**Product:** folding pocket multi-tool with pliers

**Who needs it and why**
- Cyclists, campers and maintenance staff who want pliers and common hand tools in one pocket, without a tool roll.
- Planned volume: 200,000 a year.

**Carrying**
- Folded: at most 110 x 50 x 25 mm over everything that sticks out.
- Mass: at most 240 g.
- Stays folded by itself in a pocket or bag.

**Pliers**
- Grip flat and round work, and cut soft steel wire up to 2 mm anywhere along the cutter.
- Open by themselves to at least 25 mm at the tips. Closing them empty takes at most 6 N at the hand.
- A strong hand squeezes with 300 N, about 80 mm from the jaws' pivot. Nothing may stay bent, and the wire must be cut within that force.
- Life: 5,000 full strokes.

**Other tools**
- A knife with at least 50 mm of blade, and a small blade for fine work.
- A saw for branches up to 15 mm, and a file for burrs on soft metal.
- An opener for food cans and for 26 mm crown caps (ISO 12821).
- Drivers for PH1 cross-head screws (ISO 8764), and for slotted screws with 5.5 x 0.8 mm and 3 x 0.5 mm tips (ISO 2380).
- Each opens with a fingernail and locks open. It holds against 50 N at its tip, pushing it shut.
- One thumb releases the lock, with at most 15 N.

**Environment and service**
- Sweat, rain, food acids and rinsing under a tap. No rust.
- A service bench can retighten every folding joint with a standard hexagon key.

# The design

**1. What the squeeze asks of the parts**

The hand's 300 N acts 80 mm from the jaw rivet. With tips 42.5 mm out, they see 300 x 80 / 42.5 = 565 N. A 2 mm soft steel wire needs about 3.14 mm² x 320 MPa = 1,000 N. At the cutter's outer end, 15.5 mm from the rivet, that takes 1,000 x 15.5 / 80 = 194 N at the hand.

**2. Handles that fold round the head**

Fixed handles lose at once: 80 mm of reach plus a 42.5 mm nose is over 120 mm, against a limit of 110. So each handle turns 170.5 degrees outward about its own pivot and closes round the head.

Eight tools in one handle would double the 11.8 mm between its walls and bring the thickness to about 34 mm. Four in each handle give 18.2 mm, plus a 1.8 mm pivot head on each face.

The long tools, 2 mm thick, lie against the walls, with short 2.5 mm tools in the middle. This leaves 6.8 mm between the long tools for a 6.2 mm head, which passes the short ones when folded.

Tools could open on the outside of the folded handles and be reached without unfolding. That edge would then have to stay open, and it is where the lock lever and the handle's stop sit. I let the tools share the head's opening; the user must part the handles to reach them.

The palm squeezes across that opening, and the saw's back is only 0.7 to 0.9 mm thick where ground. Side plates cut low along it would leave it up to about 2.3 mm proud, and at 300 N it could bruise or cut. So the plates rise 0.7 to 1.8 mm above the whole ground part, and dip only at the nail nicks, for about 16 mm. They stay just under the knife's back, which is 2 mm thick, so that a nail can still get at the short tools.

**3. Making handle and jaw act as one lever**

The hand presses 62 mm behind the handle's pivot, and the stop can sit only about 7.1 mm from it. The stop force is 300 x 62 / 7.1 = 2,620 N.

A cross pin is the obvious stop. Between the tang's round end and the centre line there is room for only 2.6 mm, and such a pin, bent across the channel, would see over 3,000 MPa. Instead the liner's bridge carries a tongue that butts end-on against a step in the tang. Its neck is 5.0 x 1.2 mm: 2,620 / 6.0 = 437 MPa on average. Hardened 420 sheet yields at about 1,400 MPa.

**4. Jaws, cutter and spring**

- The jaws share one casting, one turned over, in 420 at 50 HRC. Half-thickness bosses cross at the rivet.
- The nose's weakest section, at a tooth root, sees about 550 MPa with 565 N at the tip, before the notch is counted. The roots are drawn sharp, on the stretched side: they need a radius, and their peak stress working out.
- The cutters lie in opposite halves of the thickness and pass with 0.04 mm between them, like shears.
- The rivet runs in one jaw with 0.08 mm of play and is staked in the other on a shoulder, so staking doesn't pinch the joint.
- A coil spring of 0.6 mm wire, 4.2 mm across, sits in blind holes in the tangs. The stop lets the tips open to 2 x 42.5 x sin 20° = 29 mm.

**5. Keeping the handles where they are put**

With the jaws shut the spring pushes with about 21 N at 14 mm, or 0.3 N m, which would unfold the tool. Two disc springs at each front pivot press the tang between keyed spacers with 600 N. The drag is 2 x 600 N x 4.7 mm x 0.1 = 0.56 N m. A plain screwed joint would lose its drag with the first wear.

**6. One lock for four tools**

A leaf lock beside each tool adds four 1.2 mm leaves: 26.6 mm in all, over the limit, with four releases. One hardened bar across all four tangs needs no width. A sprung lever carries it, and its ends sit in slots in the liner.

The bar enters an open tool's notch by 2.1 mm, and bar, notch and slots taper 4 degrees a side to take up play. With 50 N at the saw's point, 67 mm out, the bar sees 50 x 67 / 6.65 = 504 N and bends at about 385 MPa.

A shut tool has a hollow with a 45 degree ramp. The bar presses it home, yet a fingernail can lift it. The short tools have nail lugs 1.5 mm above the long tools' backs, staggered 9.5 mm apart. Pressing the lever frees every tool in that handle.

**7. Materials against sweat and mass**

Everything metal is stainless except the side plates, which are 2 mm anodised aluminium. In steel the four plates would add about 45 g and bring 212 g to 257 g. The levers are glass-filled nylon.

**Making, at 200,000 a year**

- **Jaws:** investment cast, since blanking can't give the half lap or blind seat. Bores are made before hardening; running faces and cutter are ground after. Boss corners have 0.8 mm radii against quench cracks.
- **Liners:** progressive die, bends of 1.8 mm inside radius with round reliefs; pivot holes drilled and reamed in line after folding, then hardened.
- **Side plates:** blanked, tumbled and anodised.
- **Flat tools:** blanked, reamed, hardened; edges ground after hardening. The file's teeth are coined before it.
- **Cross driver:** metal injection moulded, because its flutes can't be blanked.
- **Lock levers:** moulded over blanked, hardened and ground bars.
- **Barrels, screws and jaw rivet:** cold headed.
- **Washers and spacers:** punched with a keyed hole; the washers keep one tool from dragging the next.
- **Springs:** coils wound from stainless wire; bowed washers punched from spring strip.
- **Bought:** disc springs DIN 2093 A 12.5; 2 mm round-head rivets and lock pins.

**Assembly**

1. Lay the jaws together, insert the spring, fit the rivet and spin its tail flush.
2. Rivet two side plates to each liner, in the empty channel.
3. Thread four tools, four washers and a bowed spring washer on a slave pin. Slide them in, push the barrel through and fit its screw.
4. Fit the lock spring and the lever with its bar; put in the lock pin and spin its tail.
5. Put spacers and disc springs on each tang, slide the handle over, and fit barrel and screw.
6. Set the drag with threadlocker on the screws, oil, and try every lock.

**Check against the brief**

| Target | Verdict |
|---|---|
| Folded size | Met: 98.4 x 45.1 x 21.8 mm, within 110 x 50 x 25 mm |
| Mass | Met: 212 g, against 240 g |
| Stays folded | 0.56 N m of drag by calculation, against about 0.4 from spring and handle weight; to be tested, since friction varies |
| Tips open 25 mm | The stop allows 29 mm; whether the spring gets them to 25 mm against friction and the handles' weight is to be worked out |
| Closing force, 6 N | 21 N x 14 / 80 = 3.7 N by calculation, without friction; to be tested |
| Cut 2 mm wire | 194 N at the worst place by calculation; to be tested |
| 300 N, nothing bent | To be tested |
| 5,000 strokes | To be tested |
| Knife, 50 mm | Met: 58 mm beyond the tang, about 43 mm of it sharpened |
| Driver tips | Slotted tips met: 5.5 x 0.8 and 3 x 0.5 mm; the cross tip is flattened to 2.5 mm, so it misses the full form of ISO 8764. The buyer must be asked, or the driver made thicker; its bite is to be tested |
| Grip on flat and round work, saw, file, small blade, opener | To be tested |
| Fingernail opening | To be tested |
| Lock holds 50 N | Strong enough, at 385 MPa against a yield of about 1,400 MPa; the taper's grip when oiled is to be tested |
| Release, 15 N | About 6 rising to 12 N estimated; to be tested |
| No rust | Stainless, anodised aluminium and nylon; to be tested |
| Hexagon key | Met: 2 mm key at all four folding joints; the jaws' own joint is riveted |

Weak spots that stay open:
- The corners at the tongue's root are estimated at about 1,350 MPa at 300 N, so there is little margin on first yield. Thicker sheet or larger root radii must bring that down before release.
- Both kinds of coil spring peak at about 1,000 MPa or more, so their life is finite. It must be worked out, for the jaw spring against 5,000 strokes.
- With the jaws open, the spring gives only about 0.7 N at the hand, and dirt could hold them partly shut. A larger spring with more preload is needed.
- The lever's first rib sinks below the plates before the lock lets go. The fingertip must follow it between them; if thumbs can't, the plates must dip there.
- Pivot play of 0.1 mm lets an open tool rock by about 1 degree; a closer barrel would cut that.
- The side plates' dip is short, and whether a fingernail reaches the long tools through it has to be tried. So has a 300 N squeeze with a bare hand, since soft flesh can sag between the plates and still touch the saw's ground back. If the nail fails, the dip must be longer; if the squeeze does, the saw's back must be thicker.

design.py (build123d, millimetres) builds the pieces and their assembly, and ends with product, the parts list, where each made piece names the folder of its shop programs. Its other words: bodies: what moves as one, the first standing still; joins: how the copies of a body hold; joints: a tree, each at 0 in the pose drawn; stops: copies that meet at the end of a range; springs: their two ends; order: each copy with the way it comes from, and how far; show: about six seconds of the product at work; yearly: how many are made in a year; spec: the ratings, loads, sizes and flows of such a product.

FILE: design.py
"""Folding multi-tool: spring-opened pliers, and four locking tools in each handle."""

from math import cos, radians, sin, sqrt, tan

from build123d import *


# Stack across a handle
PLATE_T, LINER_T, WASHER_T = 2, 1.2, 0.5
OUTER_T, INNER_T = 2, 2.5  # long tools beside the liner, short tools in the middle
BOW_H, BOW_FREE = 0.8, 0.95  # the spring washer between the short tools, fitted and free
GAP = 2 * OUTER_T + 2 * INNER_T + 4 * WASHER_T + BOW_H  # between the liner's walls
STACK = GAP + 2 * LINER_T + 2 * PLATE_T
INNER_Z = (BOW_H + INNER_T) / 2
OUTER_Z = GAP / 2 - WASHER_T - OUTER_T / 2

# Pivots
SPAN = 85  # from the tang pivot to the tool pivot
BORE, BARREL_D, BARREL_FLATS, KEY_PLAY = 6, 5.9, 5.2, 0.1
BARREL_L = STACK - 1  # short of the stack and of the thread's run-out, so that the screw sets the drag
THREAD, PITCH, SCREW_L, TAP_DEPTH, TAP_DRILL_DEPTH = 3, 0.5, 5.5, 6, 7.5  # M3
HEAD_D, HEAD_TOP_D, HEAD_H, HEAD_RIM = 8.5, 5.2, 1.8, 0.6
HEAD_NOTCHES, HEAD_NOTCH_D, HEAD_NOTCH_AT, HEAD_NOTCH_Z = 4, 2.5, 4.5, 0.55
KEY, KEY_DEPTH = 2.05, 1.2  # socket for a 2 mm hexagon key, ISO 2936
WASHER_D, SPACER_D, SPACER_T = 10, 12.6, 2
BOW_R = (WASHER_D**2 / 4 + (BOW_H - WASHER_T)**2) / (2 * (BOW_H - WASHER_T))
DISC_D, DISC_BORE, DISC_T = 12.5, 6.2, 0.7  # disc spring DIN 2093 A 12.5, 1.0 high when free, 600 N as fitted
MID = HEAD_H + STACK / 2

# Jaw, drawn shut: the rivet at the origin, the nose along y
OPEN, SPLAY = 20, 9.5  # each jaw from the centre line; each handle, with the jaws shut
JAW_T, JAW_L = 6.2, 42.5
TIP_T, JAW_PLAY = 2.6, 0.02
BOSS_R, BOSS_ROOM, HEEL_R, HEEL_ANGLE = 9, 9.3, 11.4, 157
TANG, TANG_FACE = (9.1, -16), 1.2  # its pivot, and its face toward the other tang
CUTTER_ROOT, CUTTER_EDGE, CUTTER_END = -2, 0.8, 15.5
CUTTER_WEB = [(CUTTER_ROOT, BOSS_R + 1), (0, BOSS_R - 1), (1.8, BOSS_R - 0.3), (CUTTER_EDGE, BOSS_R + 1)]  # backs the cutter's root
CUTTER_BEVEL = [(CUTTER_EDGE, BOSS_R + 1.6), (CUTTER_EDGE, CUTTER_END)], 0.08, 45
HEEL = (HEEL_R * cos(radians(HEEL_ANGLE)), HEEL_R * sin(radians(HEEL_ANGLE)))
SHOULDER = (HEEL_R * cos(radians(180 - HEEL_ANGLE - 2 * OPEN)), HEEL_R * sin(radians(180 - HEEL_ANGLE - 2 * OPEN)))
ROOT_R = 0.8
LAP_CORNERS = [*[Rot(0, 0, angle) * Pos(BOSS_ROOM, 0) for angle in (HEEL_ANGLE, 180 - HEEL_ANGLE - 2 * OPEN)], Pos(TANG_FACE, -sqrt(BOSS_ROOM**2 - TANG_FACE**2))]
GRIP_TEETH = [(-1.9, 16.7), (-3.1, 17.5), (-2.4, 18.7), (-3.1, 19.7), (-2.2, 20.9), (-2.7, 21.9), (-1.8, 23), (-2.2, 24.1), (-1.2, 25.1), (-1.4, 26.3), (-0.6, 27.2), (-0.7, 28.3), (0, 29.5)]
NOSE = [(0, 0), (CUTTER_ROOT, 4), (CUTTER_ROOT, 16.2), *GRIP_TEETH, (0, JAW_L, 0.3), (-1.9, JAW_L), (-8.7, 20, 50), HEEL]
RIVET_HEAD = 8
RIVET_BORE, RIVET_D, TAIL_D = 6.5, 6.42, 5  # the rivet runs in one jaw, and its tail is staked in the other
SEAT_D, SEAT_X, SEAT_Y = 4.5, 10, -11.3  # the spring's blind hole, with the jaws open
SPRING_D, SPRING_WIRE = 4.2, 0.6

# Handle: x from the tang pivot to the rear, y toward the other handle
PLATE = [(-6.2, 0.1, 3), (-2.2, -6.3, 1.5), (6, -6.3, 40), (14.8, -7.2, 40), (54.4, -7.6, 2), (56, -4.7, 1.5), (70.7, -5.3, 2),  # above the saw's ground back, with a dip at the nail nicks
         (72.7, -8.2, 1.5), (88.2, -9.1, 2.5), (91.5, -5.6, 2.5), (90.1, 2.5, 25), (87.4, 8.8, 2), (64, 12.1, 150), (44.2, 10.4, 1.5), (43.7, 5.9, 1),
         (25.2, 3.5, 1.5), (22.6, 7.6, 1.5), (9, 5.7, 60), (-1.9, 7.5, 1.5)]
WINDOWS = [[(19.3, -3.7, 1.2), (31, -3.2, 80), (42.3, -3.9, 1.5), (44.9, -1.2, 1.5), (51, -1.2, 0.7), (48.2, 3.4, 1), (21.2, 0, 2)],
           [(50.4, 7, 0.7), (56.2, -1.4, 1), (70.4, -2.2, 1), (72.9, -4.9, 0.8), (77.4, -4.7, 0.7), (73.1, 1.3, 1), (58.9, 2.3, 1), (54.8, 7.8, 1)]]
LINER_WINDOWS = [WINDOWS[0], [*WINDOWS[1][:5], (73.7, -0.4, 1), (58, 0.3, 1), WINDOWS[1][-1]]]  # narrower than the plate's, to leave a chord under the tabs
OPEN_HOLES, OPEN_HOLE_D = [(61.2, 5.3), (68.2, 5.3)], 3
RIVETS, LOCK_PIN = [(14.4, 3), (21.2, 5), (46.4, 8.4)], (72.7, 7)
PIN_D, PIN_HOLE, PIN_HEAD, PIN_DOME = 2, 2.1, 3.5, 1.2  # round-head rivets, heads to DIN 660
BRIDGE, WEB_Y = (8.8, 16.9), 6.5
TABS, TAB_Y, TAB_GAP = (61.2, 68.2), 5, 1.4  # the tabs' ends, their inner face and the gap between them
BEND_R, RELIEF_W, RELIEF_DEPTH = 1.5 * LINER_T, 2, LINER_T / 2
BEND_Y, TAB_BEND_Y = WEB_Y - BEND_R, TAB_Y - BEND_R
FRONT_RELIEF_W = 3  # the bridge's reliefs are half rounds, and the one that is in tension is wider
TONGUE_W = JAW_T
TONGUE_NOTCH = [(4, TONGUE_W / 2, 3), (BRIDGE[0], 2.2, 1.5)]  # a round notch each side of its root
TANG_END_R = WEB_Y - 0.3  # the tongue swings clear of it
TANG_NECK = [(TANG[0] + TANG_END_R, TANG[1]), (TANG[0] + WEB_Y, -13), (TANG[0] + WEB_Y, -10.5, 1), (12.1, -8, 1), (11.9, -5.2, 5)]
SCALLOPS, SCALLOP_PITCH, SCALLOP_RISE, SCALLOP_DEPTH, SCALLOP_START = 8, 3.75, 0.44, 1.7, (21, 8.6)
LINER = [(-5.7, 0.1, 3), (-1.9, -5.9, 1.5), (14.8, -6.9, 6), (29, -5.2, 120), (43.6, -6.6, 2), (45.1, -3.9, 1.5), (70.9, -4.9, 2), (73, -7.4, 1.5),
         (86.5, -7.4, 4), (90.5, -1.5, 5), (87.9, 8, 0.6), (77, 8, 3), (75, 10.2, 1.5), (71.2, 10.2, 1), (TABS[1] + RELIEF_W, 8.5, 0.6),
         (TABS[1] + RELIEF_W, TAB_BEND_Y), (TABS[0] - RELIEF_W, TAB_BEND_Y), (TABS[0] - RELIEF_W, 9.8, 1.5), (49.5, 10.2, 1)]  # under the plate
LINER_FRONT = [(BRIDGE[1] + RELIEF_W, 6.8, 1), (BRIDGE[1] + RELIEF_W, BEND_Y), (BRIDGE[0] - FRONT_RELIEF_W, BEND_Y), (BRIDGE[0] - FRONT_RELIEF_W, 5.7, 0.6), (-2.4, 5.7, 1.5)]

# Lock, in the handle's coordinates
PRESS = 12  # degrees that the lever rocks: its pad sinks below the plates before the bar lets go
LEVER_X, LEVER_BACK, LEVER_W, LEVER_Y, LEVER_WALL = (53, 87.8), (13.3, 11.7), GAP - 0.4, 8, 1.7
LEVER_HEEL = 9.2  # its underside behind the bar, over an open tool's shoulder
HUB_R, HUB_HOLE = 2.2, PIN_D + 0.2
CHEVRONS, CHEVRON_X, CHEVRON_PITCH = 3, 57, 5
BAR_T, BAR_Y, BAR_TOP = 2.5, 5.6, 10.2
BAR_NOSE, BAR_TAPER, WEDGE_ROOM, SLOT_PLAY = 2.2, 4, 0.4, 0.02  # it wedges in a tool's notch, clear of the floor
BAR_BEVELS = [([(-GAP, BAR_Y), (GAP, BAR_Y)], way * BAR_NOSE / 2, way * BAR_TAPER) for way in (1, -1)]
BAR_PLACE = Pos(SPAN, 0) * Rot(0, 90, 0)
LOCK_SPRING_X, LOCK_SPRING_D, LOCK_SPRING_WIRE, LOCK_SPRING_TOP = sum(TABS) / 2, 5.8, 0.7, 11.8

# Tools: x from the pivot to the tip, the back at -y
TANG_R, SPINE, TOOL_TOP = 7.2, -7.8, 4.2  # the tang's round is a cam, which rises to the spine at the notch
TANG_CENTRE = (0, SPINE + TANG_R)
SHOULDER_Y = -8.8  # the open stop, which meets the bar even when it is lifted
KICK_X = SPAN - TABS[1] + 2  # a shut tool's kick rests on a tab of the liner: an outer tool's in the bend, an inner tool's on the flat
KICK_Y = {OUTER_T: TAB_BEND_Y + sqrt(BEND_R**2 - (BEND_R - WASHER_T)**2), INNER_T: TAB_Y}
NICK_X, NICK_Y, NICK_L, NICK_DEPTH, NICK_R = 24, -6.7, 11.5, 0.5, 0.75  # in the side plates' dip
NICK_SWING = (NICK_L**2 / 4 + NICK_DEPTH**2) / (2 * NICK_DEPTH)
LUG_NEAR, LUG_FAR, LUG_Y, INNER_BACK = 15, 24.5, -9.3, -6.5  # the short tools' nail lugs stand above the long tools, staggered
KNIFE_EDGE, KNIFE_BELLY = [(21.5, TOOL_TOP), (40, TOOL_TOP), (65, -4)], 42  # heel, start of the belly, point
SMALL_EDGE, SMALL_BELLY = [(21.5, TOOL_TOP), (27, TOOL_TOP), (41, -1)], 21
FLAT_GRIND, EDGE_ANGLE, EDGE_CROSS, RUN_OUT = 6, 17, 0.02, 0.5  # each honed bevel passes the blade's middle, so that they meet
SAW_TEETH, SAW_X, SAW_PITCH, SAW_ROOT, SAW_TIP = 13, 32.5, 2.5, 1.2, 3
SAW_POINT, SAW_FLEAM = 0.1, 55  # the teeth are ground from each side in turn, to two rows of points
SAW_BEVELS = [([(SAW_X + (k + 1) * SAW_PITCH - 2 * RUN_OUT, SAW_TIP), (SAW_X + k * SAW_PITCH, SAW_TIP)], (-1)**k * (SAW_POINT - OUTER_T / 2), (-1)**k * SAW_FLEAM)
              for k in range(SAW_TEETH)]
SAW_RELIEF = [([(SAW_X, SPINE), (70, SPINE)], way * 0.28, way * 4) for way in (1, -1)]  # the blade thins from the points to the back
SAW_NICK = (24, -6.1)
FILE_FIELD = [(24, -7), (53.3, -7, 0.8), (57.5, 3.5), (24, 3.5)]
FILE_TEETH, FILE_PITCH, FILE_ANGLE = 40, 0.9, 118
FILE_ROOT, FILE_CREST, FILE_RAKE = 0.2, 0.15, 10  # roots under the face, crests above it
CLAW = [(43, 1.7), (52, 2.8)]  # the can opener's edge
RIM_HOOK = [(44.4, SPINE, 0.6), (42.7, -3.7, 0.2), (42.3, -5.7, 0.4), (39, -5.7, 1.5)]  # catches under a can's double seam, 3 high
CAP_THROAT = [(37.8, TOOL_TOP, 1.5), (32.5, -3.4, 2), (21.7, -3.4, 2), (21.7, 2.5, 1.2), (24.5, 3.5, 0.25), (24.3, TOOL_TOP, 0.25)]  # 26 mm crown, ISO 12821
OPENER_BEVEL = CLAW, OUTER_T / 2 - 0.05, -40
DRIVER_L, DRIVER_Y, DRIVER_ANGLE = 38, 1.2, 7
DRIVER_EDGE = [(DRIVER_L, DRIVER_Y - 10), (DRIVER_L, DRIVER_Y + 10)]
WIDE_TIP, NARROW_TIP = (5.5, 0.8), (3, 0.5)  # slotted tips to ISO 2380
CROSS_D, CROSS_POINT, CROSS_ANGLE, CROSS_WING = 4.5, 1.3, 26.5, 0.6  # PH1 to ISO 8764, flattened to the stack

FROM_BASE = (Align.CENTER, Align.CENTER, Align.MIN)


def rounded(corners):
    """A face through corners (x, y), or (x, y, radius) where they are round."""
    points, arcs, edges = [Vector(c[:2]) for c in corners], [], []
    for k, corner in enumerate(corners):
        back, ahead = ((points[i % len(points)] - points[k]).normalized() for i in (k - 1, k + 1))
        half = radians(back.get_angle(ahead)) / 2
        steps = (back / tan(half), (back + ahead) * (1 - sin(half)) / sin(2 * half), ahead / tan(half))
        arcs.append([points[k] + step * sum(corner[2:]) for step in steps])
    for corner, arc, before in zip(corners, arcs, arcs[-1:] + arcs):
        edges.append(Edge.make_line(before[2], arc[0]))
        if corner[2:]:
            edges.append(Edge.make_three_point_arc(*arc))
    return Face(Wire(edges))


def make_jaw(bore=RIVET_BORE, stock=0):
    """Its boss and cutter lie in the upper half. With stock on the lap, it is the casting."""
    half = JAW_T / 2
    with BuildPart() as jaw:
        with BuildSketch():
            add(rounded(NOSE))
        extrude(amount=half, both=True)
        with BuildSketch(Plane.YZ):
            add(rounded([(-1, -half), (BOSS_ROOM + 2, -half, 30), (JAW_L, -TIP_T / 2), (JAW_L, TIP_T / 2), (BOSS_ROOM + 2, half, 30), (-1, half)]))
        extrude(amount=HEEL_R, both=True, mode=Mode.INTERSECT)
        back = jaw.faces().filter_by(lambda f: f.normal_at().X < -0.9)
        chamfer([e for f in back for e in f.edges() if abs(e.center().Z) > 1], 0.8)
        # Tang: the open handle's tongue butts on its step, the folded handle's lies on the flat of its neck
        with BuildSketch() as tang:
            step = (TANG_FACE, TANG[1] - (TANG[0] - TANG_FACE) * tan(radians(SPLAY)))  # level with the pivot, to leave metal over the spring's seat
            add(rounded([(0, 0), (TANG_FACE, -4), step, TANG, *TANG_NECK, SHOULDER]))
            with Locations(TANG):
                Circle(TANG_END_R)
            fillet(tang.vertices().sort_by_distance(step)[1], WEB_Y - TANG_END_R)  # the step's root
        extrude(amount=half, both=True)
        # Boss
        Cylinder(BOSS_R, JAW_T)
        fillet([jaw.edges().filter_by(Axis.Z).sort_by_distance(corner.position)[0] for corner in LAP_CORNERS], ROOT_R)
        # Half lap: its corners are chamfered, to clear the other jaw's boss
        with BuildSketch(Plane.XY.offset(JAW_PLAY - stock)):
            Circle(BOSS_ROOM)
        extrude(amount=-JAW_T, mode=Mode.SUBTRACT)
        with BuildSketch(Plane.XY.offset(JAW_PLAY)):
            with Locations(*LAP_CORNERS):
                RegularPolygon(ROOT_R, 4)
        extrude(amount=-JAW_T, mode=Mode.SUBTRACT)
        # Wire cutter: it passes the other jaw's like a shear
        with BuildSketch(Plane.XZ):
            Polygon((CUTTER_ROOT, JAW_PLAY - stock), (CUTTER_EDGE, JAW_PLAY - stock), (CUTTER_EDGE, 0.45), (CUTTER_ROOT, half - 0.3), align=None)
        extrude(amount=-CUTTER_END)
        with BuildSketch(Plane.XY.offset(JAW_PLAY - stock)):
            Polygon(*CUTTER_WEB, align=None)
        extrude(amount=half / 2 + stock)
        with Locations(Rot(0, 0, -OPEN) * Pos(SEAT_X, SEAT_Y) * Rot(0, -90, 0)):
            Cylinder(SEAT_D / 2, SEAT_X, align=FROM_BASE, mode=Mode.SUBTRACT)
        if not stock:
            add(bevel(straight(*CUTTER_BEVEL[0]), *CUTTER_BEVEL[1:], 4), mode=Mode.SUBTRACT)
            with Locations((0, 0, half)):
                CounterSinkHole(bore / 2, RIVET_HEAD / 2, counter_sink_angle=90)
            with Locations(TANG):
                Hole(BORE / 2)
    return jaw.part


def make_staked_jaw():
    return make_jaw(TAIL_D)


def rivet_shank():
    """From the head's face to the shoulder, which keeps the staked jaw off the running one."""
    return [(0, -JAW_T / 2), ((RIVET_HEAD - RIVET_BORE + RIVET_D) / 2, -JAW_T / 2), (RIVET_D / 2, (RIVET_HEAD - RIVET_BORE - JAW_T) / 2), (RIVET_D / 2, JAW_PLAY)]


def make_jaw_rivet():
    """As set: the spread tail fills the upper jaw's hole and countersink."""
    half, sink = JAW_T / 2, (RIVET_HEAD - TAIL_D) / 2
    with BuildPart() as rivet:
        with BuildSketch(Plane.XZ):
            Polygon(*rivet_shank(), (TAIL_D / 2, JAW_PLAY), (TAIL_D / 2, half - sink), (RIVET_HEAD / 2, half), (0, half), align=None)
        revolve()
    return rivet.part


def ring(outer, inner, length):
    with BuildPart() as tube:
        with BuildSketch():
            Circle(outer / 2)
            Circle(inner / 2, mode=Mode.SUBTRACT)
        extrude(amount=length)
    return tube.part


def make_jaw_spring():
    return ring(SPRING_D, SPRING_D - 2 * SPRING_WIRE, 2 * SEAT_X)


def make_lock_spring():
    return ring(LOCK_SPRING_D, LOCK_SPRING_D - 2 * LOCK_SPRING_WIRE, LOCK_SPRING_TOP - TAB_Y - LINER_T)


def make_disc_spring():
    """As fitted: its rim on the spacer, its bore's edge on the liner."""
    cone = (GAP - JAW_T) / 2 - SPACER_T - DISC_T
    with BuildPart() as disc:
        with BuildSketch(Plane.XZ):
            Polygon((DISC_D / 2, 0), (DISC_D / 2, DISC_T), (DISC_BORE / 2, DISC_T + cone), (DISC_BORE / 2, cone), align=None)
        revolve()
    return disc.part


def barrel_section(play=0):
    with BuildSketch() as section:
        Circle((BARREL_D + play) / 2)
        Rectangle(2 * BARREL_D, BARREL_FLATS + play, mode=Mode.INTERSECT)
    return section.sketch


def make_washer(outer=WASHER_D, thickness=WASHER_T):
    """Keyed on the barrel's flats, so that one tool doesn't drag the next."""
    with BuildPart() as washer:
        with BuildSketch():
            Circle(outer / 2)
            add(barrel_section(KEY_PLAY), mode=Mode.SUBTRACT)
        extrude(amount=thickness)
    return washer.part


def make_spacer():
    return make_washer(SPACER_D, SPACER_T)


def make_spring_washer():
    """A keyed washer that is bowed: it takes up the stack's scatter and wear, and keeps the tools' drag."""
    with BuildPart() as washer:
        with BuildSketch(Plane.XZ):
            with Locations((0, BOW_R + WASHER_T)):
                Circle(BOW_R + WASHER_T)
                Circle(BOW_R, mode=Mode.SUBTRACT)
        extrude(amount=WASHER_D, both=True)
        add(make_washer(thickness=BOW_FREE), mode=Mode.INTERSECT)
    return washer.part


def make_side_plate():
    with BuildPart() as plate:
        with BuildSketch():
            add(rounded(PLATE))
            for window in WINDOWS:
                add(rounded(window), mode=Mode.SUBTRACT)
        extrude(amount=PLATE_T)
        fillet(plate.edges().filter_by(Axis.Z, reverse=True), 0.4)
        with BuildSketch():
            with Locations((0, 0), (SPAN, 0)):
                add(barrel_section(KEY_PLAY))
        extrude(amount=PLATE_T, mode=Mode.SUBTRACT)
        with Locations(*OPEN_HOLES):
            Hole(OPEN_HOLE_D / 2)
        with Locations(*RIVETS, LOCK_PIN):
            Hole(PIN_HOLE / 2)
    return plate.part


def wedge(play=0):
    """The room of the lock bar's tapered nose."""
    half, slope = (BAR_NOSE + play) / 2, tan(radians(BAR_TAPER))
    low, high = half - WEDGE_ROOM * slope, half + (BAR_TOP - BAR_Y) * slope
    return rounded([(-low, BAR_Y - WEDGE_ROOM, 0.3), (low, BAR_Y - WEDGE_ROOM, 0.3), (high, BAR_TOP), (-high, BAR_TOP)])


def liner_wall():
    """One wall of the liner, with a relief each side of the bridge and of the tab."""
    x, y = SCALLOP_START
    scallops = [(x + k * SCALLOP_PITCH / 2, y + k * SCALLOP_RISE / 2 - k % 2 * SCALLOP_DEPTH, 1) for k in range(2 * SCALLOPS - 1)]
    with BuildSketch() as wall:
        add(rounded(LINER + scallops[::-1] + LINER_FRONT))
        for x, width in ((BRIDGE[0] - FRONT_RELIEF_W / 2, FRONT_RELIEF_W), (BRIDGE[1] + RELIEF_W / 2, RELIEF_W)):
            with Locations((x, BEND_Y)):
                Circle(width / 2, mode=Mode.SUBTRACT)
        with Locations(*[(x, TAB_BEND_Y - RELIEF_DEPTH + 2) for x in (TABS[0] - RELIEF_W / 2, TABS[1] + RELIEF_W / 2)]):
            SlotOverall(4, RELIEF_W, rotation=90, mode=Mode.SUBTRACT)
        add(Pos(SPAN, 0) * wedge(SLOT_PLAY), mode=Mode.SUBTRACT)  # backs up the lock bar
        for window in LINER_WINDOWS:
            add(rounded(window), mode=Mode.SUBTRACT)
    return wall.sketch


def tongue():
    side = [(0, TONGUE_W / 2), *TONGUE_NOTCH, (BRIDGE[0], GAP / 2 - BEND_R), (BRIDGE[0] + 1, GAP / 2 - BEND_R)]
    return rounded([(x, -y, *radius) for x, y, *radius in side] + side[::-1])

def make_liner():
    """A channel: its bridge carries the tongue that stops the tang; two tabs seat the lock spring and stop the shut tools."""
    with BuildPart() as liner:
        with BuildSketch(Plane.XY.offset(GAP / 2), Plane.XY.offset(-GAP / 2 - LINER_T)):
            add(liner_wall())
        extrude(amount=LINER_T)
        for (start, end), y in ((BRIDGE, WEB_Y), (TABS, TAB_Y)):
            with BuildSketch(Plane.YZ.offset(start)):
                RectangleRounded(2 * (y + LINER_T), GAP + 2 * LINER_T, BEND_R + LINER_T)
                RectangleRounded(2 * y, GAP, BEND_R, mode=Mode.SUBTRACT)
                split(bisect_by=Plane.YZ.offset(y - BEND_R))
            extrude(amount=end - start)
        with BuildSketch(Plane.XZ.offset(-WEB_Y)):
            add(tongue())
        extrude(amount=-LINER_T)
        with BuildSketch(Plane.XZ.offset(-TAB_Y)):
            with Locations((LOCK_SPRING_X, 0)):
                Rectangle(10, TAB_GAP)
        extrude(amount=-LINER_T, mode=Mode.SUBTRACT)
        with Locations((0, 0), (SPAN, 0)):
            Hole(BORE / 2)
        with Locations(*RIVETS, LOCK_PIN):
            Hole(PIN_HOLE / 2)
    return liner.part


def bar_blank():
    """Its ends ride in the liner's slots, and its dovetail keys it into the lever."""
    end = GAP / 2 + LINER_T - 0.2
    side = [(end, BAR_Y), (end, LEVER_Y), (3.3, LEVER_Y), (4.2, BAR_TOP, 0.5)]
    with BuildPart() as bar:
        with BuildSketch():
            add(rounded(side + [(-x, *rest) for x, *rest in side[::-1]]))
        extrude(amount=BAR_T / 2, both=True)
    return bar.part

def make_lock_bar():
    with BuildPart() as bar:
        add(bar_blank())
        for edge, z, angle in BAR_BEVELS:
            add(bevel(straight(*edge), z, angle, 5), mode=Mode.SUBTRACT)
    return bar.part


def lever_underside():
    """The lever's lower edge from front to rear; its slope lands on the liner's tabs when it is pressed."""
    slope, level = tan(radians(PRESS)), LOCK_PIN[1] - (LOCK_PIN[1] - TAB_Y - LINER_T) / cos(radians(PRESS))
    return [(LEVER_X[0], level + (LOCK_PIN[0] - LEVER_X[0]) * slope), (LOCK_PIN[0] - (LEVER_Y - level) / slope, LEVER_Y),
            (SPAN - 2, LEVER_Y), (SPAN + 1, LEVER_HEEL), (LEVER_X[1], LEVER_HEEL)]


def lever_pockets():
    """A pocket that guides the spring, with a rib and a hollow before and behind it."""
    seat, inside = LOCK_SPRING_D + 0.8, LEVER_W - 2 * LEVER_WALL
    rib = seat / 2 + 1
    with BuildPart() as pockets:
        for start, end, width, corner, top in ((LEVER_X[0] + 2, LOCK_SPRING_X - rib, inside, 1.5, 11.3), (LOCK_SPRING_X + rib, SPAN - 2.8, inside, 1.5, 10.2),
                                               (LOCK_SPRING_X - seat / 2, LOCK_SPRING_X + seat / 2, seat, 2, LOCK_SPRING_TOP)):
            with BuildSketch(Plane.XZ.offset(-LEVER_Y)):
                with Locations(((start + end) / 2, 0)):
                    RectangleRounded(end - start, width, corner)
            pocket = extrude(amount=LEVER_Y - top, taper=1, mode=Mode.PRIVATE)
            add(pocket.solid().fillet(0.3, pocket.faces().sort_by(Axis.Y)[-1].edges()))
    return pockets.part


def make_lock_lever():
    (front, rear), (high, low) = LEVER_X, LEVER_BACK
    back = Plane((front, high, 0), x_dir=(rear - front, low - high, 0), z_dir=(high - low, rear - front, 0))
    with BuildPart() as lever:
        with BuildSketch(Plane.XZ.offset(-LEVER_Y)):
            add(rounded([(front, -LEVER_W / 2, 4), (rear, -LEVER_W / 2, 2.4), (rear, LEVER_W / 2, 2.4), (front, LEVER_W / 2, 4)]))
        extrude(amount=-6, taper=1)
        split(bisect_by=back, keep=Keep.BOTTOM)
        fillet(lever.faces().sort_by(Axis.Y)[-1].edges(), 2)
        with BuildSketch(back):
            with Locations(*[(CHEVRON_X - front + k * CHEVRON_PITCH, 0) for k in range(CHEVRONS)]):
                Polygon((0, 0), (3, -3.4), (5.2, -3.4), (2.2, 0), (5.2, 3.4), (3, 3.4), align=None)
        extrude(amount=0.35, taper=25)
        with BuildSketch():
            Polygon((front, 0), (rear, 0), *lever_underside()[::-1], align=None)
        extrude(amount=LEVER_W, both=True, mode=Mode.SUBTRACT)
        with BuildSketch(Plane.XY.offset(-LEVER_W / 2), Plane.XY.offset(LEVER_W / 2 - LEVER_WALL)):  # lugs for the pin
            with Locations(LOCK_PIN):
                Circle(HUB_R)
                Rectangle(2 * HUB_R, HUB_R, align=(Align.CENTER, Align.MIN))
            split(bisect_by=Plane.XZ.offset(-LEVER_Y))
        extrude(amount=LEVER_WALL)
        add(lever_pockets(), mode=Mode.SUBTRACT)
        add(BAR_PLACE * make_lock_bar(), mode=Mode.SUBTRACT)
        with Locations(LOCK_PIN):
            Hole(HUB_HOLE / 2)
    return lever.part


def pivot_head():
    with BuildPart() as head:
        with BuildSketch(Plane.XZ):
            add(rounded([(0, 0), (HEAD_D / 2, 0), (HEAD_D / 2, HEAD_RIM), (HEAD_TOP_D / 2, HEAD_H, 1), (0, HEAD_H)]))
        revolve()
    return head.part


def make_pivot_screw():
    with BuildPart() as screw:
        add(pivot_head())
        Cylinder(THREAD / 2, SCREW_L, align=(Align.CENTER, Align.CENTER, Align.MAX))
        with BuildSketch(Plane.XY.offset(HEAD_H)):
            RegularPolygon(KEY / 2, 6, major_radius=False)
        extrude(amount=-KEY_DEPTH, mode=Mode.SUBTRACT)
        with BuildSketch(Plane.XY.offset(HEAD_NOTCH_Z)):
            with PolarLocations(HEAD_NOTCH_AT, HEAD_NOTCHES):
                Circle(HEAD_NOTCH_D / 2)
        extrude(amount=HEAD_H, mode=Mode.SUBTRACT)
    return screw.part


def make_pivot_barrel():
    # Its head lies on the underside, and its flats key it in the plates and washers
    with BuildPart() as barrel:
        add(pivot_head())
        with BuildSketch():
            add(barrel_section())
        extrude(amount=-BARREL_L)
        with Locations(Pos(0, 0, -BARREL_L) * Rot(180, 0, 0)):
            Hole(THREAD / 2, TAP_DEPTH)
            Hole((THREAD - PITCH) / 2, TAP_DRILL_DEPTH)
    return barrel.part


def make_rivet(grip):
    with BuildPart() as rivet:
        with BuildSketch(Plane.XZ):
            with BuildLine():
                dome = (PIN_HEAD**2 / 4 + PIN_DOME**2) / (2 * PIN_DOME)
                RadiusArc((0, PIN_DOME), (PIN_HEAD / 2, 0), dome)
                Polyline((PIN_HEAD / 2, 0), (PIN_D / 2, 0), (PIN_D / 2, -grip), (PIN_HEAD / 2, -grip))
                RadiusArc((PIN_HEAD / 2, -grip), (0, -grip - PIN_DOME), dome)
                Line((0, -grip - PIN_DOME), (0, PIN_DOME))
            make_face()
        revolve()
    return rivet.part


def tool_blank(blade, thickness):
    """The common tang and a blade. The lock bar presses the shut tool home by a 45 degree ramp, and wedges in the notch when it is open."""
    kick = [(KICK_X + 2.1, TOOL_TOP, 0.5), (KICK_X + 1.3, KICK_Y[thickness], 0.6), (KICK_X - 1.3, KICK_Y[thickness], 1), (KICK_X - 3, TOOL_TOP, 1), (8, TOOL_TOP, 3)]
    side, floor = BAR_NOSE / 2, BAR_Y - WEDGE_ROOM
    with BuildPart() as blank:
        with BuildSketch():
            with Locations(TANG_CENTRE):
                Circle(TANG_R)
            add(rounded([(0, SHOULDER_Y), (4, SHOULDER_Y, 1), (7, SPINE if thickness == OUTER_T else INNER_BACK, 3), *blade, *kick, (2, 6.2)]))
            Polygon((WEDGE_ROOM - side, floor), (WEDGE_ROOM + side, floor), (WEDGE_ROOM + side, BAR_Y + 2), (-side - 2, BAR_Y + 2), align=None, mode=Mode.SUBTRACT)
            add(Rot(0, 0, 180) * wedge(), mode=Mode.SUBTRACT)
            Circle(BORE / 2, mode=Mode.SUBTRACT)
        extrude(amount=thickness / 2, both=True)
    return blank.part


def nail_lug(x):
    """A lip that a nail gets under, standing above the long tools' backs."""
    return [(x - 5.5, INNER_BACK, 2), (x - 3.8, LUG_Y, 1.5), (x, LUG_Y, 0.35), (x, LUG_Y + 0.8, 0.35), (x - 1.8, LUG_Y + 1.1, 0.8), (x - 1.8, -4.5, 1.5)]


def bevel(edge, z, angle, width):
    """What the wheel takes off: left of the edge, rising from z at the angle (falling, if it is negative)."""
    way, rise = (1 if angle > 0 else -1), width * tan(radians(angle))
    with BuildPart() as waste:
        with BuildSketch(Plane(edge @ 0, x_dir=Vector(0, 0, 1).cross(edge % 0), z_dir=edge % 0)):
            Polygon((-1, z), (0, z), (width, z + rise), (width, z + rise + way), (-1, z + rise + way), align=None)
        sweep(path=edge)
    return waste.part


def straight(start, end):
    past = (Vector(end) - Vector(start)).normalized() * RUN_OUT
    return Wire([Edge.make_line(Vector(start) - past, Vector(end) + past)])


def cutting_edge(points, belly):
    """From just beyond the point, round the belly, to the heel."""
    heel, start, point = points
    arc = Edge.make_circle(belly, Plane((start[0], start[1] - belly, 0)), 45, 90)
    return Wire([arc, Edge.make_line(start, heel)])


def edge_bevels(thickness):
    """(z, angle) of the flat grind and of the honed edge, on both faces."""
    return [(way * z, way * angle) for z, angle in ((thickness / 8, FLAT_GRIND), (-EDGE_CROSS, EDGE_ANGLE)) for way in (1, -1)]


def blade_blank(back, points, belly, thickness):
    start = points[1]
    with BuildPart() as blank:
        add(tool_blank([*back, (back[-1][0], TOOL_TOP)], thickness))
        with BuildSketch():
            with Locations((start[0], start[1] - belly)):
                Rectangle(belly + 1, belly + 1, align=Align.MIN)
                Circle(belly, mode=Mode.SUBTRACT)
        extrude(amount=thickness, both=True, mode=Mode.SUBTRACT)
    return blank.part


def nail_nick(x=NICK_X, y=NICK_Y, side=1):
    """A groove that runs out at both ends, in the face that is toward the nearer wall: the upper (1) or the lower (-1)."""
    floor = OUTER_T / 2 - NICK_DEPTH
    with BuildPart() as nick:
        with BuildSketch(Plane.YZ.offset(x)):
            with Locations((y, side * (floor + NICK_R))):
                Circle(NICK_R)
        revolve(axis=Axis((x, y, side * (floor + NICK_SWING)), (0, 1, 0)))
    return nick.part


def knife_blank():
    return blade_blank([(50, SPINE, 60), KNIFE_EDGE[2]], KNIFE_EDGE, KNIFE_BELLY, OUTER_T)


def make_knife():
    with BuildPart() as knife:
        add(knife_blank())
        add(nail_nick(), mode=Mode.SUBTRACT)
        for z, angle in edge_bevels(OUTER_T):
            add(bevel(cutting_edge(KNIFE_EDGE, KNIFE_BELLY), z, angle, 10), mode=Mode.SUBTRACT)
    return knife.part


def small_blade_blank():
    return blade_blank([*nail_lug(LUG_FAR), (31, -4.5, 20), SMALL_EDGE[2]], SMALL_EDGE, SMALL_BELLY, INNER_T)


def make_small_blade():
    with BuildPart() as blade:
        add(small_blade_blank())
        for z, angle in edge_bevels(INNER_T):
            add(bevel(cutting_edge(SMALL_EDGE, SMALL_BELLY), z, angle, 10), mode=Mode.SUBTRACT)
    return blade.part


def saw_blank():
    """Teeth that cut on the pull, a round notch behind them, and a forked point for fish hooks."""
    teeth = [p for k in range(SAW_TEETH) for p in ((SAW_X + k * SAW_PITCH, SAW_TIP), (SAW_X + (k + 0.8) * SAW_PITCH, SAW_ROOT, 0.4))]
    fork = [(67, -5.4, 0.5), (67, -4.3, 0.3), (63.3, -2.8, 1.2), (67, -1.3, 0.3), (67, 0, 0.5)]
    return tool_blank([(11, SPINE, 20), *fork, *teeth[::-1], (31.4, 0.6, 0.9), (29.5, TOOL_TOP, 0.6)], OUTER_T)


def make_saw():
    with BuildPart() as saw:
        add(saw_blank())
        add(nail_nick(*SAW_NICK, -1), mode=Mode.SUBTRACT)
        for cuts, width in ((SAW_RELIEF, 12), (SAW_BEVELS, 2)):
            for edge, z, angle in cuts:
                add(bevel(straight(*edge), z, angle, width), mode=Mode.SUBTRACT)
    return saw.part


def file_blank():
    # It lies against the lower wall, not among the middle tools, so that the folded jaws pass it
    return tool_blank([(62, SPINE, 1), (64.5, -3, 1.5), (58, TOOL_TOP, 3)], OUTER_T)  # its point


def make_file():
    """Single cut: sharp teeth that face the point, and stand above the plain faces."""
    root, high = OUTER_T / 2 - FILE_ROOT, FILE_ROOT + FILE_CREST
    crest = FILE_PITCH - high * tan(radians(FILE_RAKE))
    with BuildPart() as hollow:
        with BuildSketch(Plane.XY.offset(root)):
            add(rounded(FILE_FIELD))
        extrude(amount=OUTER_T)
    with BuildPart() as file:
        with BuildSketch(Pos(*FILE_FIELD[0], root) * Rot(0, 0, FILE_ANGLE - 90) * Rot(90, 0, 0)):
            with GridLocations(FILE_PITCH, 0, FILE_TEETH, 1, align=Align.MIN):
                Polygon((0, -0.1), (FILE_PITCH, -0.1), (FILE_PITCH, 0), (crest, high), (0, 0), align=None)
        extrude(amount=30, both=True)
        add(hollow.part, mode=Mode.INTERSECT)
        add(file_blank() - hollow.part)
        add(nail_nick(side=-1), mode=Mode.SUBTRACT)
    return file.part


def opener_blank():
    """At its end a rim hook and a claw for cans; behind them, the fulcrum, throat and hook for crown caps."""
    return tool_blank([*RIM_HOOK, (39, 0, 2.5), (42, 1.6, 6), CLAW[1], (45, 5.4, 12), *CAP_THROAT], OUTER_T)


def make_opener():
    edge, z, angle = OPENER_BEVEL
    with BuildPart() as opener:
        add(opener_blank())
        add(nail_nick(), mode=Mode.SUBTRACT)
        add(bevel(straight(*edge), z, angle, 3), mode=Mode.SUBTRACT)
    return opener.part


def driver_blank(width, lug):
    low, high = DRIVER_Y - width / 2, DRIVER_Y + width / 2
    return tool_blank([*nail_lug(lug), (lug + 2, low, 3), (DRIVER_L, low), (DRIVER_L, high), (23, high, 3)], INNER_T)


def slotted_driver(width, tip, lug):
    with BuildPart() as driver:
        add(driver_blank(width, lug))
        for way in (1, -1):
            add(bevel(straight(*DRIVER_EDGE), way * tip / 2, way * DRIVER_ANGLE, 10), mode=Mode.SUBTRACT)
    return driver.part


def make_wide_driver():
    return slotted_driver(*WIDE_TIP, LUG_NEAR)


def make_narrow_driver():
    return slotted_driver(*NARROW_TIP, LUG_FAR)


def make_cross_driver():
    cone = (CROSS_D - CROSS_POINT) / 2 / tan(radians(CROSS_ANGLE))
    with BuildPart() as driver:
        add(driver_blank(CROSS_D + 0.2, LUG_NEAR))
        with BuildSketch(Plane((0, DRIVER_Y, 0))):
            Polygon((DRIVER_L, CROSS_POINT / 2), (DRIVER_L, 4), (25, 4), (27, CROSS_D / 2), (DRIVER_L - cone, CROSS_D / 2), align=None)
        revolve(axis=Axis((0, DRIVER_Y, 0), (1, 0, 0)), mode=Mode.SUBTRACT)
        for turn in range(0, 360, 90):  # flutes that run out toward the shank
            with Locations(Pos(DRIVER_L, DRIVER_Y) * Rot(turn, 0, 0) * Pos(0, CROSS_WING / 2, CROSS_WING / 2) * Rot(0, 5, -5)):
                Box(24, 3, 3, align=(Align.CENTER, Align.MIN, Align.MIN), mode=Mode.SUBTRACT)
    return driver.part


# Places, with the pliers open. The left half is the right half turned over.
TURN_OVER = Pos(0, 0, MID) * Rot(0, 180, 0) * Pos(0, 0, -MID)
UPPER_JAW = Pos(0, 0, MID) * Rot(0, 0, OPEN)
RIGHT = UPPER_JAW * Pos(TANG) * Rot(0, 0, SPLAY - 90) * Rot(180, 0, 0)
LEFT = TURN_OVER * RIGHT
HANDLES = (LEFT, RIGHT)
UPRIGHT = (LEFT, RIGHT * Rot(180, 0, 0))
TOOL = Pos(SPAN, 0) * Rot(0, 180, 0)
WASHER_Z = [-GAP / 2, -OUTER_Z + OUTER_T / 2, INNER_Z + INNER_T / 2, GAP / 2 - WASHER_T]

if __name__ == "__main__":
    liner, plate, lever, bar = make_liner(), make_side_plate(), make_lock_lever(), make_lock_bar()
    screw, barrel, washer, spacer = make_pivot_screw(), make_pivot_barrel(), make_washer(), make_spacer()
    disc, spring_washer = make_disc_spring(), make_spring_washer()
    rivet, lock_pin, lock_spring = make_rivet(PLATE_T + LINER_T), make_rivet(STACK), make_lock_spring()
    assembly = Compound(children=[
        UPPER_JAW * make_staked_jaw(),  # Staked jaw-1
        TURN_OVER * UPPER_JAW * make_jaw(),  # Jaw-1
        Pos(0, 0, MID) * make_jaw_rivet(),  # Jaw rivet-1
        Pos(-SEAT_X, SEAT_Y, MID) * Rot(0, 90, 0) * make_jaw_spring(),  # Jaw spring-1
        *[h * liner for h in HANDLES],  # Liner
        *[h * Pos(0, 0, z) * plate for h in HANDLES for z in (STACK / 2 - PLATE_T, -STACK / 2)],  # Side plate
        *[h * Pos(at) * Rot(turn, 0, 0) * Pos(0, 0, STACK / 2) * rivet for h in HANDLES for turn in (0, 180) for at in RIVETS],  # Plate rivet
        *[h * lever for h in HANDLES],  # Lock lever
        *[h * BAR_PLACE * bar for h in HANDLES],  # Lock bar
        *[h * Pos(LOCK_SPRING_X, TAB_Y + LINER_T) * Rot(-90, 0, 0) * lock_spring for h in HANDLES],  # Lock spring
        *[h * Pos(*LOCK_PIN, STACK / 2) * lock_pin for h in HANDLES],  # Lock pin
        *[h * Pos(x, 0, -STACK / 2) * Rot(180, 0, 0) * barrel for h in UPRIGHT for x in (0, SPAN)],  # Pivot barrel
        *[h * Pos(x, 0, STACK / 2) * Rot(0, 0, turn) * screw for h, turn in zip(UPRIGHT, (OPEN + SPLAY - 45, 45 - OPEN - SPLAY)) for x in (0, SPAN)],  # Pivot screw
        *[h * Rot(turn, 0, 0) * Pos(0, 0, JAW_T / 2) * spacer for h in HANDLES for turn in (0, 180)],  # Tang spacer
        *[h * Rot(turn, 0, 0) * Pos(0, 0, JAW_T / 2 + SPACER_T) * disc for h in HANDLES for turn in (0, 180)],  # Disc spring
        *[h * Pos(SPAN, 0, -BOW_H / 2) * spring_washer for h in HANDLES],  # Spring washer
        *[h * Pos(SPAN, 0, z) * washer for h in HANDLES for z in WASHER_Z],  # Washer
        LEFT * TOOL * Pos(0, 0, -OUTER_Z) * make_saw(),  # Saw-1
        LEFT * TOOL * Pos(0, 0, -INNER_Z) * make_cross_driver(),  # Cross driver-1
        LEFT * TOOL * Pos(0, 0, INNER_Z) * make_small_blade(),  # Small blade-1
        LEFT * TOOL * Pos(0, 0, OUTER_Z) * make_knife(),  # Knife-1
        RIGHT * TOOL * Pos(0, 0, OUTER_Z) * make_opener(),  # Opener-1
        RIGHT * TOOL * Pos(0, 0, INNER_Z) * make_narrow_driver(),  # Narrow driver-1
        RIGHT * TOOL * Pos(0, 0, -INNER_Z) * make_wide_driver(),  # Wide driver-1
        RIGHT * TOOL * Pos(0, 0, -OUTER_Z) * make_file(),  # File-1
    ])


def at(place, x, y=0, z=0):
    return list((place * Pos(x, y, z)).position)


def way(place, x, y=0, z=0):
    return list((place * Pos(x, y, z)).position - place.position)


def copies(name, n, each):
    """The copies of a piece in handle n, which has so many of them."""
    return [f"{name}-{(n - 1) * each + k + 1}" for k in range(each)]


def made(name, material, finish):
    return {name: {"folder": name.lower().replace(" ", "_"), "material": material, "finish": finish}}


FOLD, SQUEEZE = 180 - SPLAY, 300
SIDES = [(1, "left", LEFT, "lower jaw", "Jaw-1", ["Saw", "Cross driver", "Small blade", "Knife"]),
         (2, "right", RIGHT, "upper jaw", "Staked jaw-1", ["File", "Wide driver", "Narrow driver", "Opener"])]
UP, DOWN = [0, 0, 1], [0, 0, -1]
pieces = (made("Jaw", "stainless steel 420", "stainless steel") | made("Staked jaw", "stainless steel 420", "stainless steel")
          | made("Jaw rivet", "stainless steel 304", "stainless steel") | made("Spring washer", "stainless spring steel 301", "stainless steel")
          | made("Jaw spring", "stainless spring steel 301", "stainless steel") | made("Liner", "stainless steel 420", "stainless steel")
          | made("Side plate", "aluminium 6061-T6", "black anodised") | made("Lock lever", "PA6-GF30", "black plastic")
          | made("Lock bar", "stainless steel 420", "stainless steel") | made("Lock spring", "stainless spring steel 301", "stainless steel")
          | made("Pivot barrel", "stainless steel 420", "stainless steel"))
for name in ("Pivot screw", "Tang spacer", "Washer"):
    pieces |= made(name, "stainless steel 304", "stainless steel")
pieces["Jaw rivet"]["set"] = True
pieces["Jaw spring"]["flexible"] = pieces["Spring washer"]["flexible"] = True

pieces["Disc spring"] = {"bought": f"disc spring DIN 2093 A {DISC_D} x {DISC_BORE} x {DISC_T}", "material": "stainless spring steel 301", "finish": "stainless steel"}
pieces["Pivot screw"]["threads"] = [{"male": True, "d": THREAD, "pitch": PITCH, "from": [0, 0, -PITCH], "to": [0, 0, -SCREW_L]}]
pieces["Pivot barrel"]["threads"] = [{"male": False, "d": THREAD, "pitch": PITCH, "from": [0, 0, -BARREL_L], "to": [0, 0, TAP_DEPTH - BARREL_L]}]
pieces["Plate rivet"] = {"bought": f"RIVET {PIN_D}x{PLATE_T + LINER_T}", "material": "stainless steel 304", "finish": "stainless steel"}
pieces["Lock pin"] = {"bought": f"RIVET {PIN_D}x{STACK:g}", "material": "stainless steel 304", "finish": "stainless steel"}

bodies = {"upper jaw": ["Staked jaw-1", "Jaw rivet-1"], "lower jaw": ["Jaw-1"]}
joins = [["Jaw rivet-1", "Staked jaw-1", "stake"]]
joints = [{"name": "jaws", "type": "hinge", "on": "upper jaw", "moves": "lower jaw", "at": [0, 0, MID], "axis": UP, "range": [0, 2 * OPEN]}]
stops = [{"joint": "jaws", "at": end, "between": ["Jaw-1", "Staked jaw-1"]} for end in (0, 2 * OPEN)]
springs = [{"copy": "Jaw spring-1", "from": ["lower jaw", [-SEAT_X, SEAT_Y, MID]], "to": ["upper jaw", [SEAT_X, SEAT_Y, MID]]}]
order = [{"put": ["Jaw-1"]}, {"put": ["Staked jaw-1"], "from": UP, "travel": 10}, {"put": ["Jaw spring-1"], "from": [0, -1, 0], "travel": 15},
         {"put": ["Jaw rivet-1"], "from": DOWN, "travel": 12}]

for n, side, place, jaw_body, jaw_copy, tools in SIDES:
    handle, lock = f"{side} handle", f"{side} lock"
    Liner, Lever, Bar, Spring, Pin, Bow = (f"{name}-{n}" for name in ("Liner", "Lock lever", "Lock bar", "Lock spring", "Lock pin", "Spring washer"))
    plates, barrels, screws, spacers, discs = (copies(name, n, 2) for name in ("Side plate", "Pivot barrel", "Pivot screw", "Tang spacer", "Disc spring"))
    rivets, washers = copies("Plate rivet", n, 6), copies("Washer", n, 4)
    axis, back, outward, inward = way(place, 0, 0, 1), way(place, 0, 0, -1), way(place, 0, -1), way(place, 0, 1)
    bodies[handle] = [Liner, Spring, Pin, Bow, *plates, *rivets, *barrels, *screws, *spacers, *discs, *washers]
    bodies[f"{side} lever"] = [Lever, Bar]
    joins += [[Lever, Bar, "overmould"], *[[screw_copy, barrel_copy, "glue"] for screw_copy, barrel_copy in zip(screws, barrels)]]  # threadlocker keeps the drag as set
    # The folding handles push the jaws shut themselves, and end against each other
    joints += [{"name": f"{side} fold", "type": "hinge", "on": jaw_body, "moves": handle, "at": at(place, 0), "axis": back, "range": [0, FOLD],
                "after": {"jaws": 2 * OPEN}, "holds_by": [spacers[0], jaw_copy]},
               {"name": lock, "type": "hinge", "on": handle, "moves": f"{side} lever", "at": at(place, *LOCK_PIN), "axis": axis, "range": [0, PRESS]}]
    stops += [{"joint": f"{side} fold", "at": end, "between": [Liner, jaw_copy]} for end in (0, FOLD)]
    stops += [{"joint": lock, "at": 0, "between": [Bar, f"{tools[0]}-1"]}, {"joint": lock, "at": PRESS, "between": [Lever, Liner]}]
    springs.append({"copy": Spring, "from": [handle, at(place, LOCK_SPRING_X, TAB_Y + LINER_T)], "to": [f"{side} lever", at(place, LOCK_SPRING_X, LOCK_SPRING_TOP)]})
    for tool, washer_copy in zip(tools, washers[::-1]):
        pieces |= made(tool, "stainless steel 420", "stainless steel")
        bodies[tool.lower()] = [f"{tool}-1"]
        # A nail opens a tool without the lever, as the ramp lifts the bar; only closing needs it pressed
        joints.append({"name": tool.lower(), "type": "hinge", "on": handle, "moves": tool.lower(), "at": at(place, SPAN), "axis": axis, "range": [0, 180],
                       "after": {lock: PRESS}, "holds_by": [washer_copy, f"{tool}-1"]})
        stops += [{"joint": tool.lower(), "at": 0, "between": [f"{tool}-1", Liner]}, {"joint": tool.lower(), "at": 180, "between": [f"{tool}-1", Bar]}]
    # Each pivot's stack is threaded on a short slave pin with the barrel's flats, and the barrel pushes that pin out
    a, b, c, d = (f"{tool}-1" for tool in tools[::-1])
    stack = [{"put": [copy], "from": axis, "travel": 5} for copy in (washers[0], a, washers[1], b, Bow, c, washers[2], d, washers[3])]
    # The rivets are set on a horn in the empty channel; the lock pin's tail is spun over, so that it doesn't draw the walls in
    steps = [{"put": [Liner]}, {"put": plates[:1], "from": axis, "travel": 10}, {"put": plates[1:], "from": back, "travel": 10},
             {"put": rivets[:3], "from": axis, "travel": 10}, {"put": rivets[3:], "from": back, "travel": 10},
             {"put": [f"@{side} tools"], "from": outward, "travel": 25}, {"put": barrels[1:], "from": DOWN, "travel": 22}, {"put": screws[1:], "from": UP, "travel": 10},
             {"put": [Spring], "from": inward, "travel": 10}, {"put": [f"@{lock}"], "from": inward, "travel": 12}, {"put": [Pin], "from": axis, "travel": 25}]
    # The walls spring apart over the free disc springs, and the screw draws them back
    order += [{"group": lock, "steps": [{"put": [Bar]}, {"put": [Lever], "from": inward, "travel": 10}]}, {"group": f"{side} tools", "steps": stack},
              {"group": handle, "steps": steps}, *[{"put": [pair[k]], "from": end, "travel": 5} for k, end in enumerate((axis, back)) for pair in (spacers, discs)],
              {"put": [f"@{handle}"], "from": way(place, 1), "travel": 25}, {"put": barrels[:1], "from": DOWN, "travel": 22}, {"put": screws[:1], "from": UP, "travel": 10}]

FAN = {"small blade": 135, "cross driver": 95, "saw": 55, "wide driver": 135, "narrow driver": 95, "opener": 55}
PRESSED, LOCKED = {"left lock": PRESS, "right lock": PRESS}, {"left lock": 0, "right lock": 0}
product = {
    "name": "Folding multi-tool with spring-opened pliers", "yearly": 200000,
    "pieces": pieces, "bodies": bodies, "joins": joins, "joints": joints, "stops": stops, "springs": springs, "order": order,
    # In the side plates' dip the squeezing hand can bear on the backs of the shut tools, and their kicks on the liner's tabs
    "spec": {"grams": 212, "loads": [{"joint": "jaws", "newtons": SQUEEZE},
                                     *[{"on": tool, "newtons": SQUEEZE / 2, "way": way(LEFT, 0, 1), "at": at(LEFT, 62, -7.2, z)} for tool, z in (("Saw-1", OUTER_Z), ("Knife-1", -OUTER_Z))]]},
    "show": [{"move": move, "seconds": seconds} for move, seconds in (
        ({"jaws": 2 * OPEN}, 0.7), ({"jaws": 0}, 0.5), (PRESSED, 0.2), (FAN | {"knife": 180, "file": 180}, 1.2), (dict.fromkeys(FAN, 0), 0.6), (LOCKED, 0.3),
        (PRESSED, 0.3), ({"knife": 0, "file": 0}, 0.7), (LOCKED | {"jaws": 2 * OPEN}, 0.5), ({"left fold": FOLD, "right fold": FOLD}, 1.5))],
}
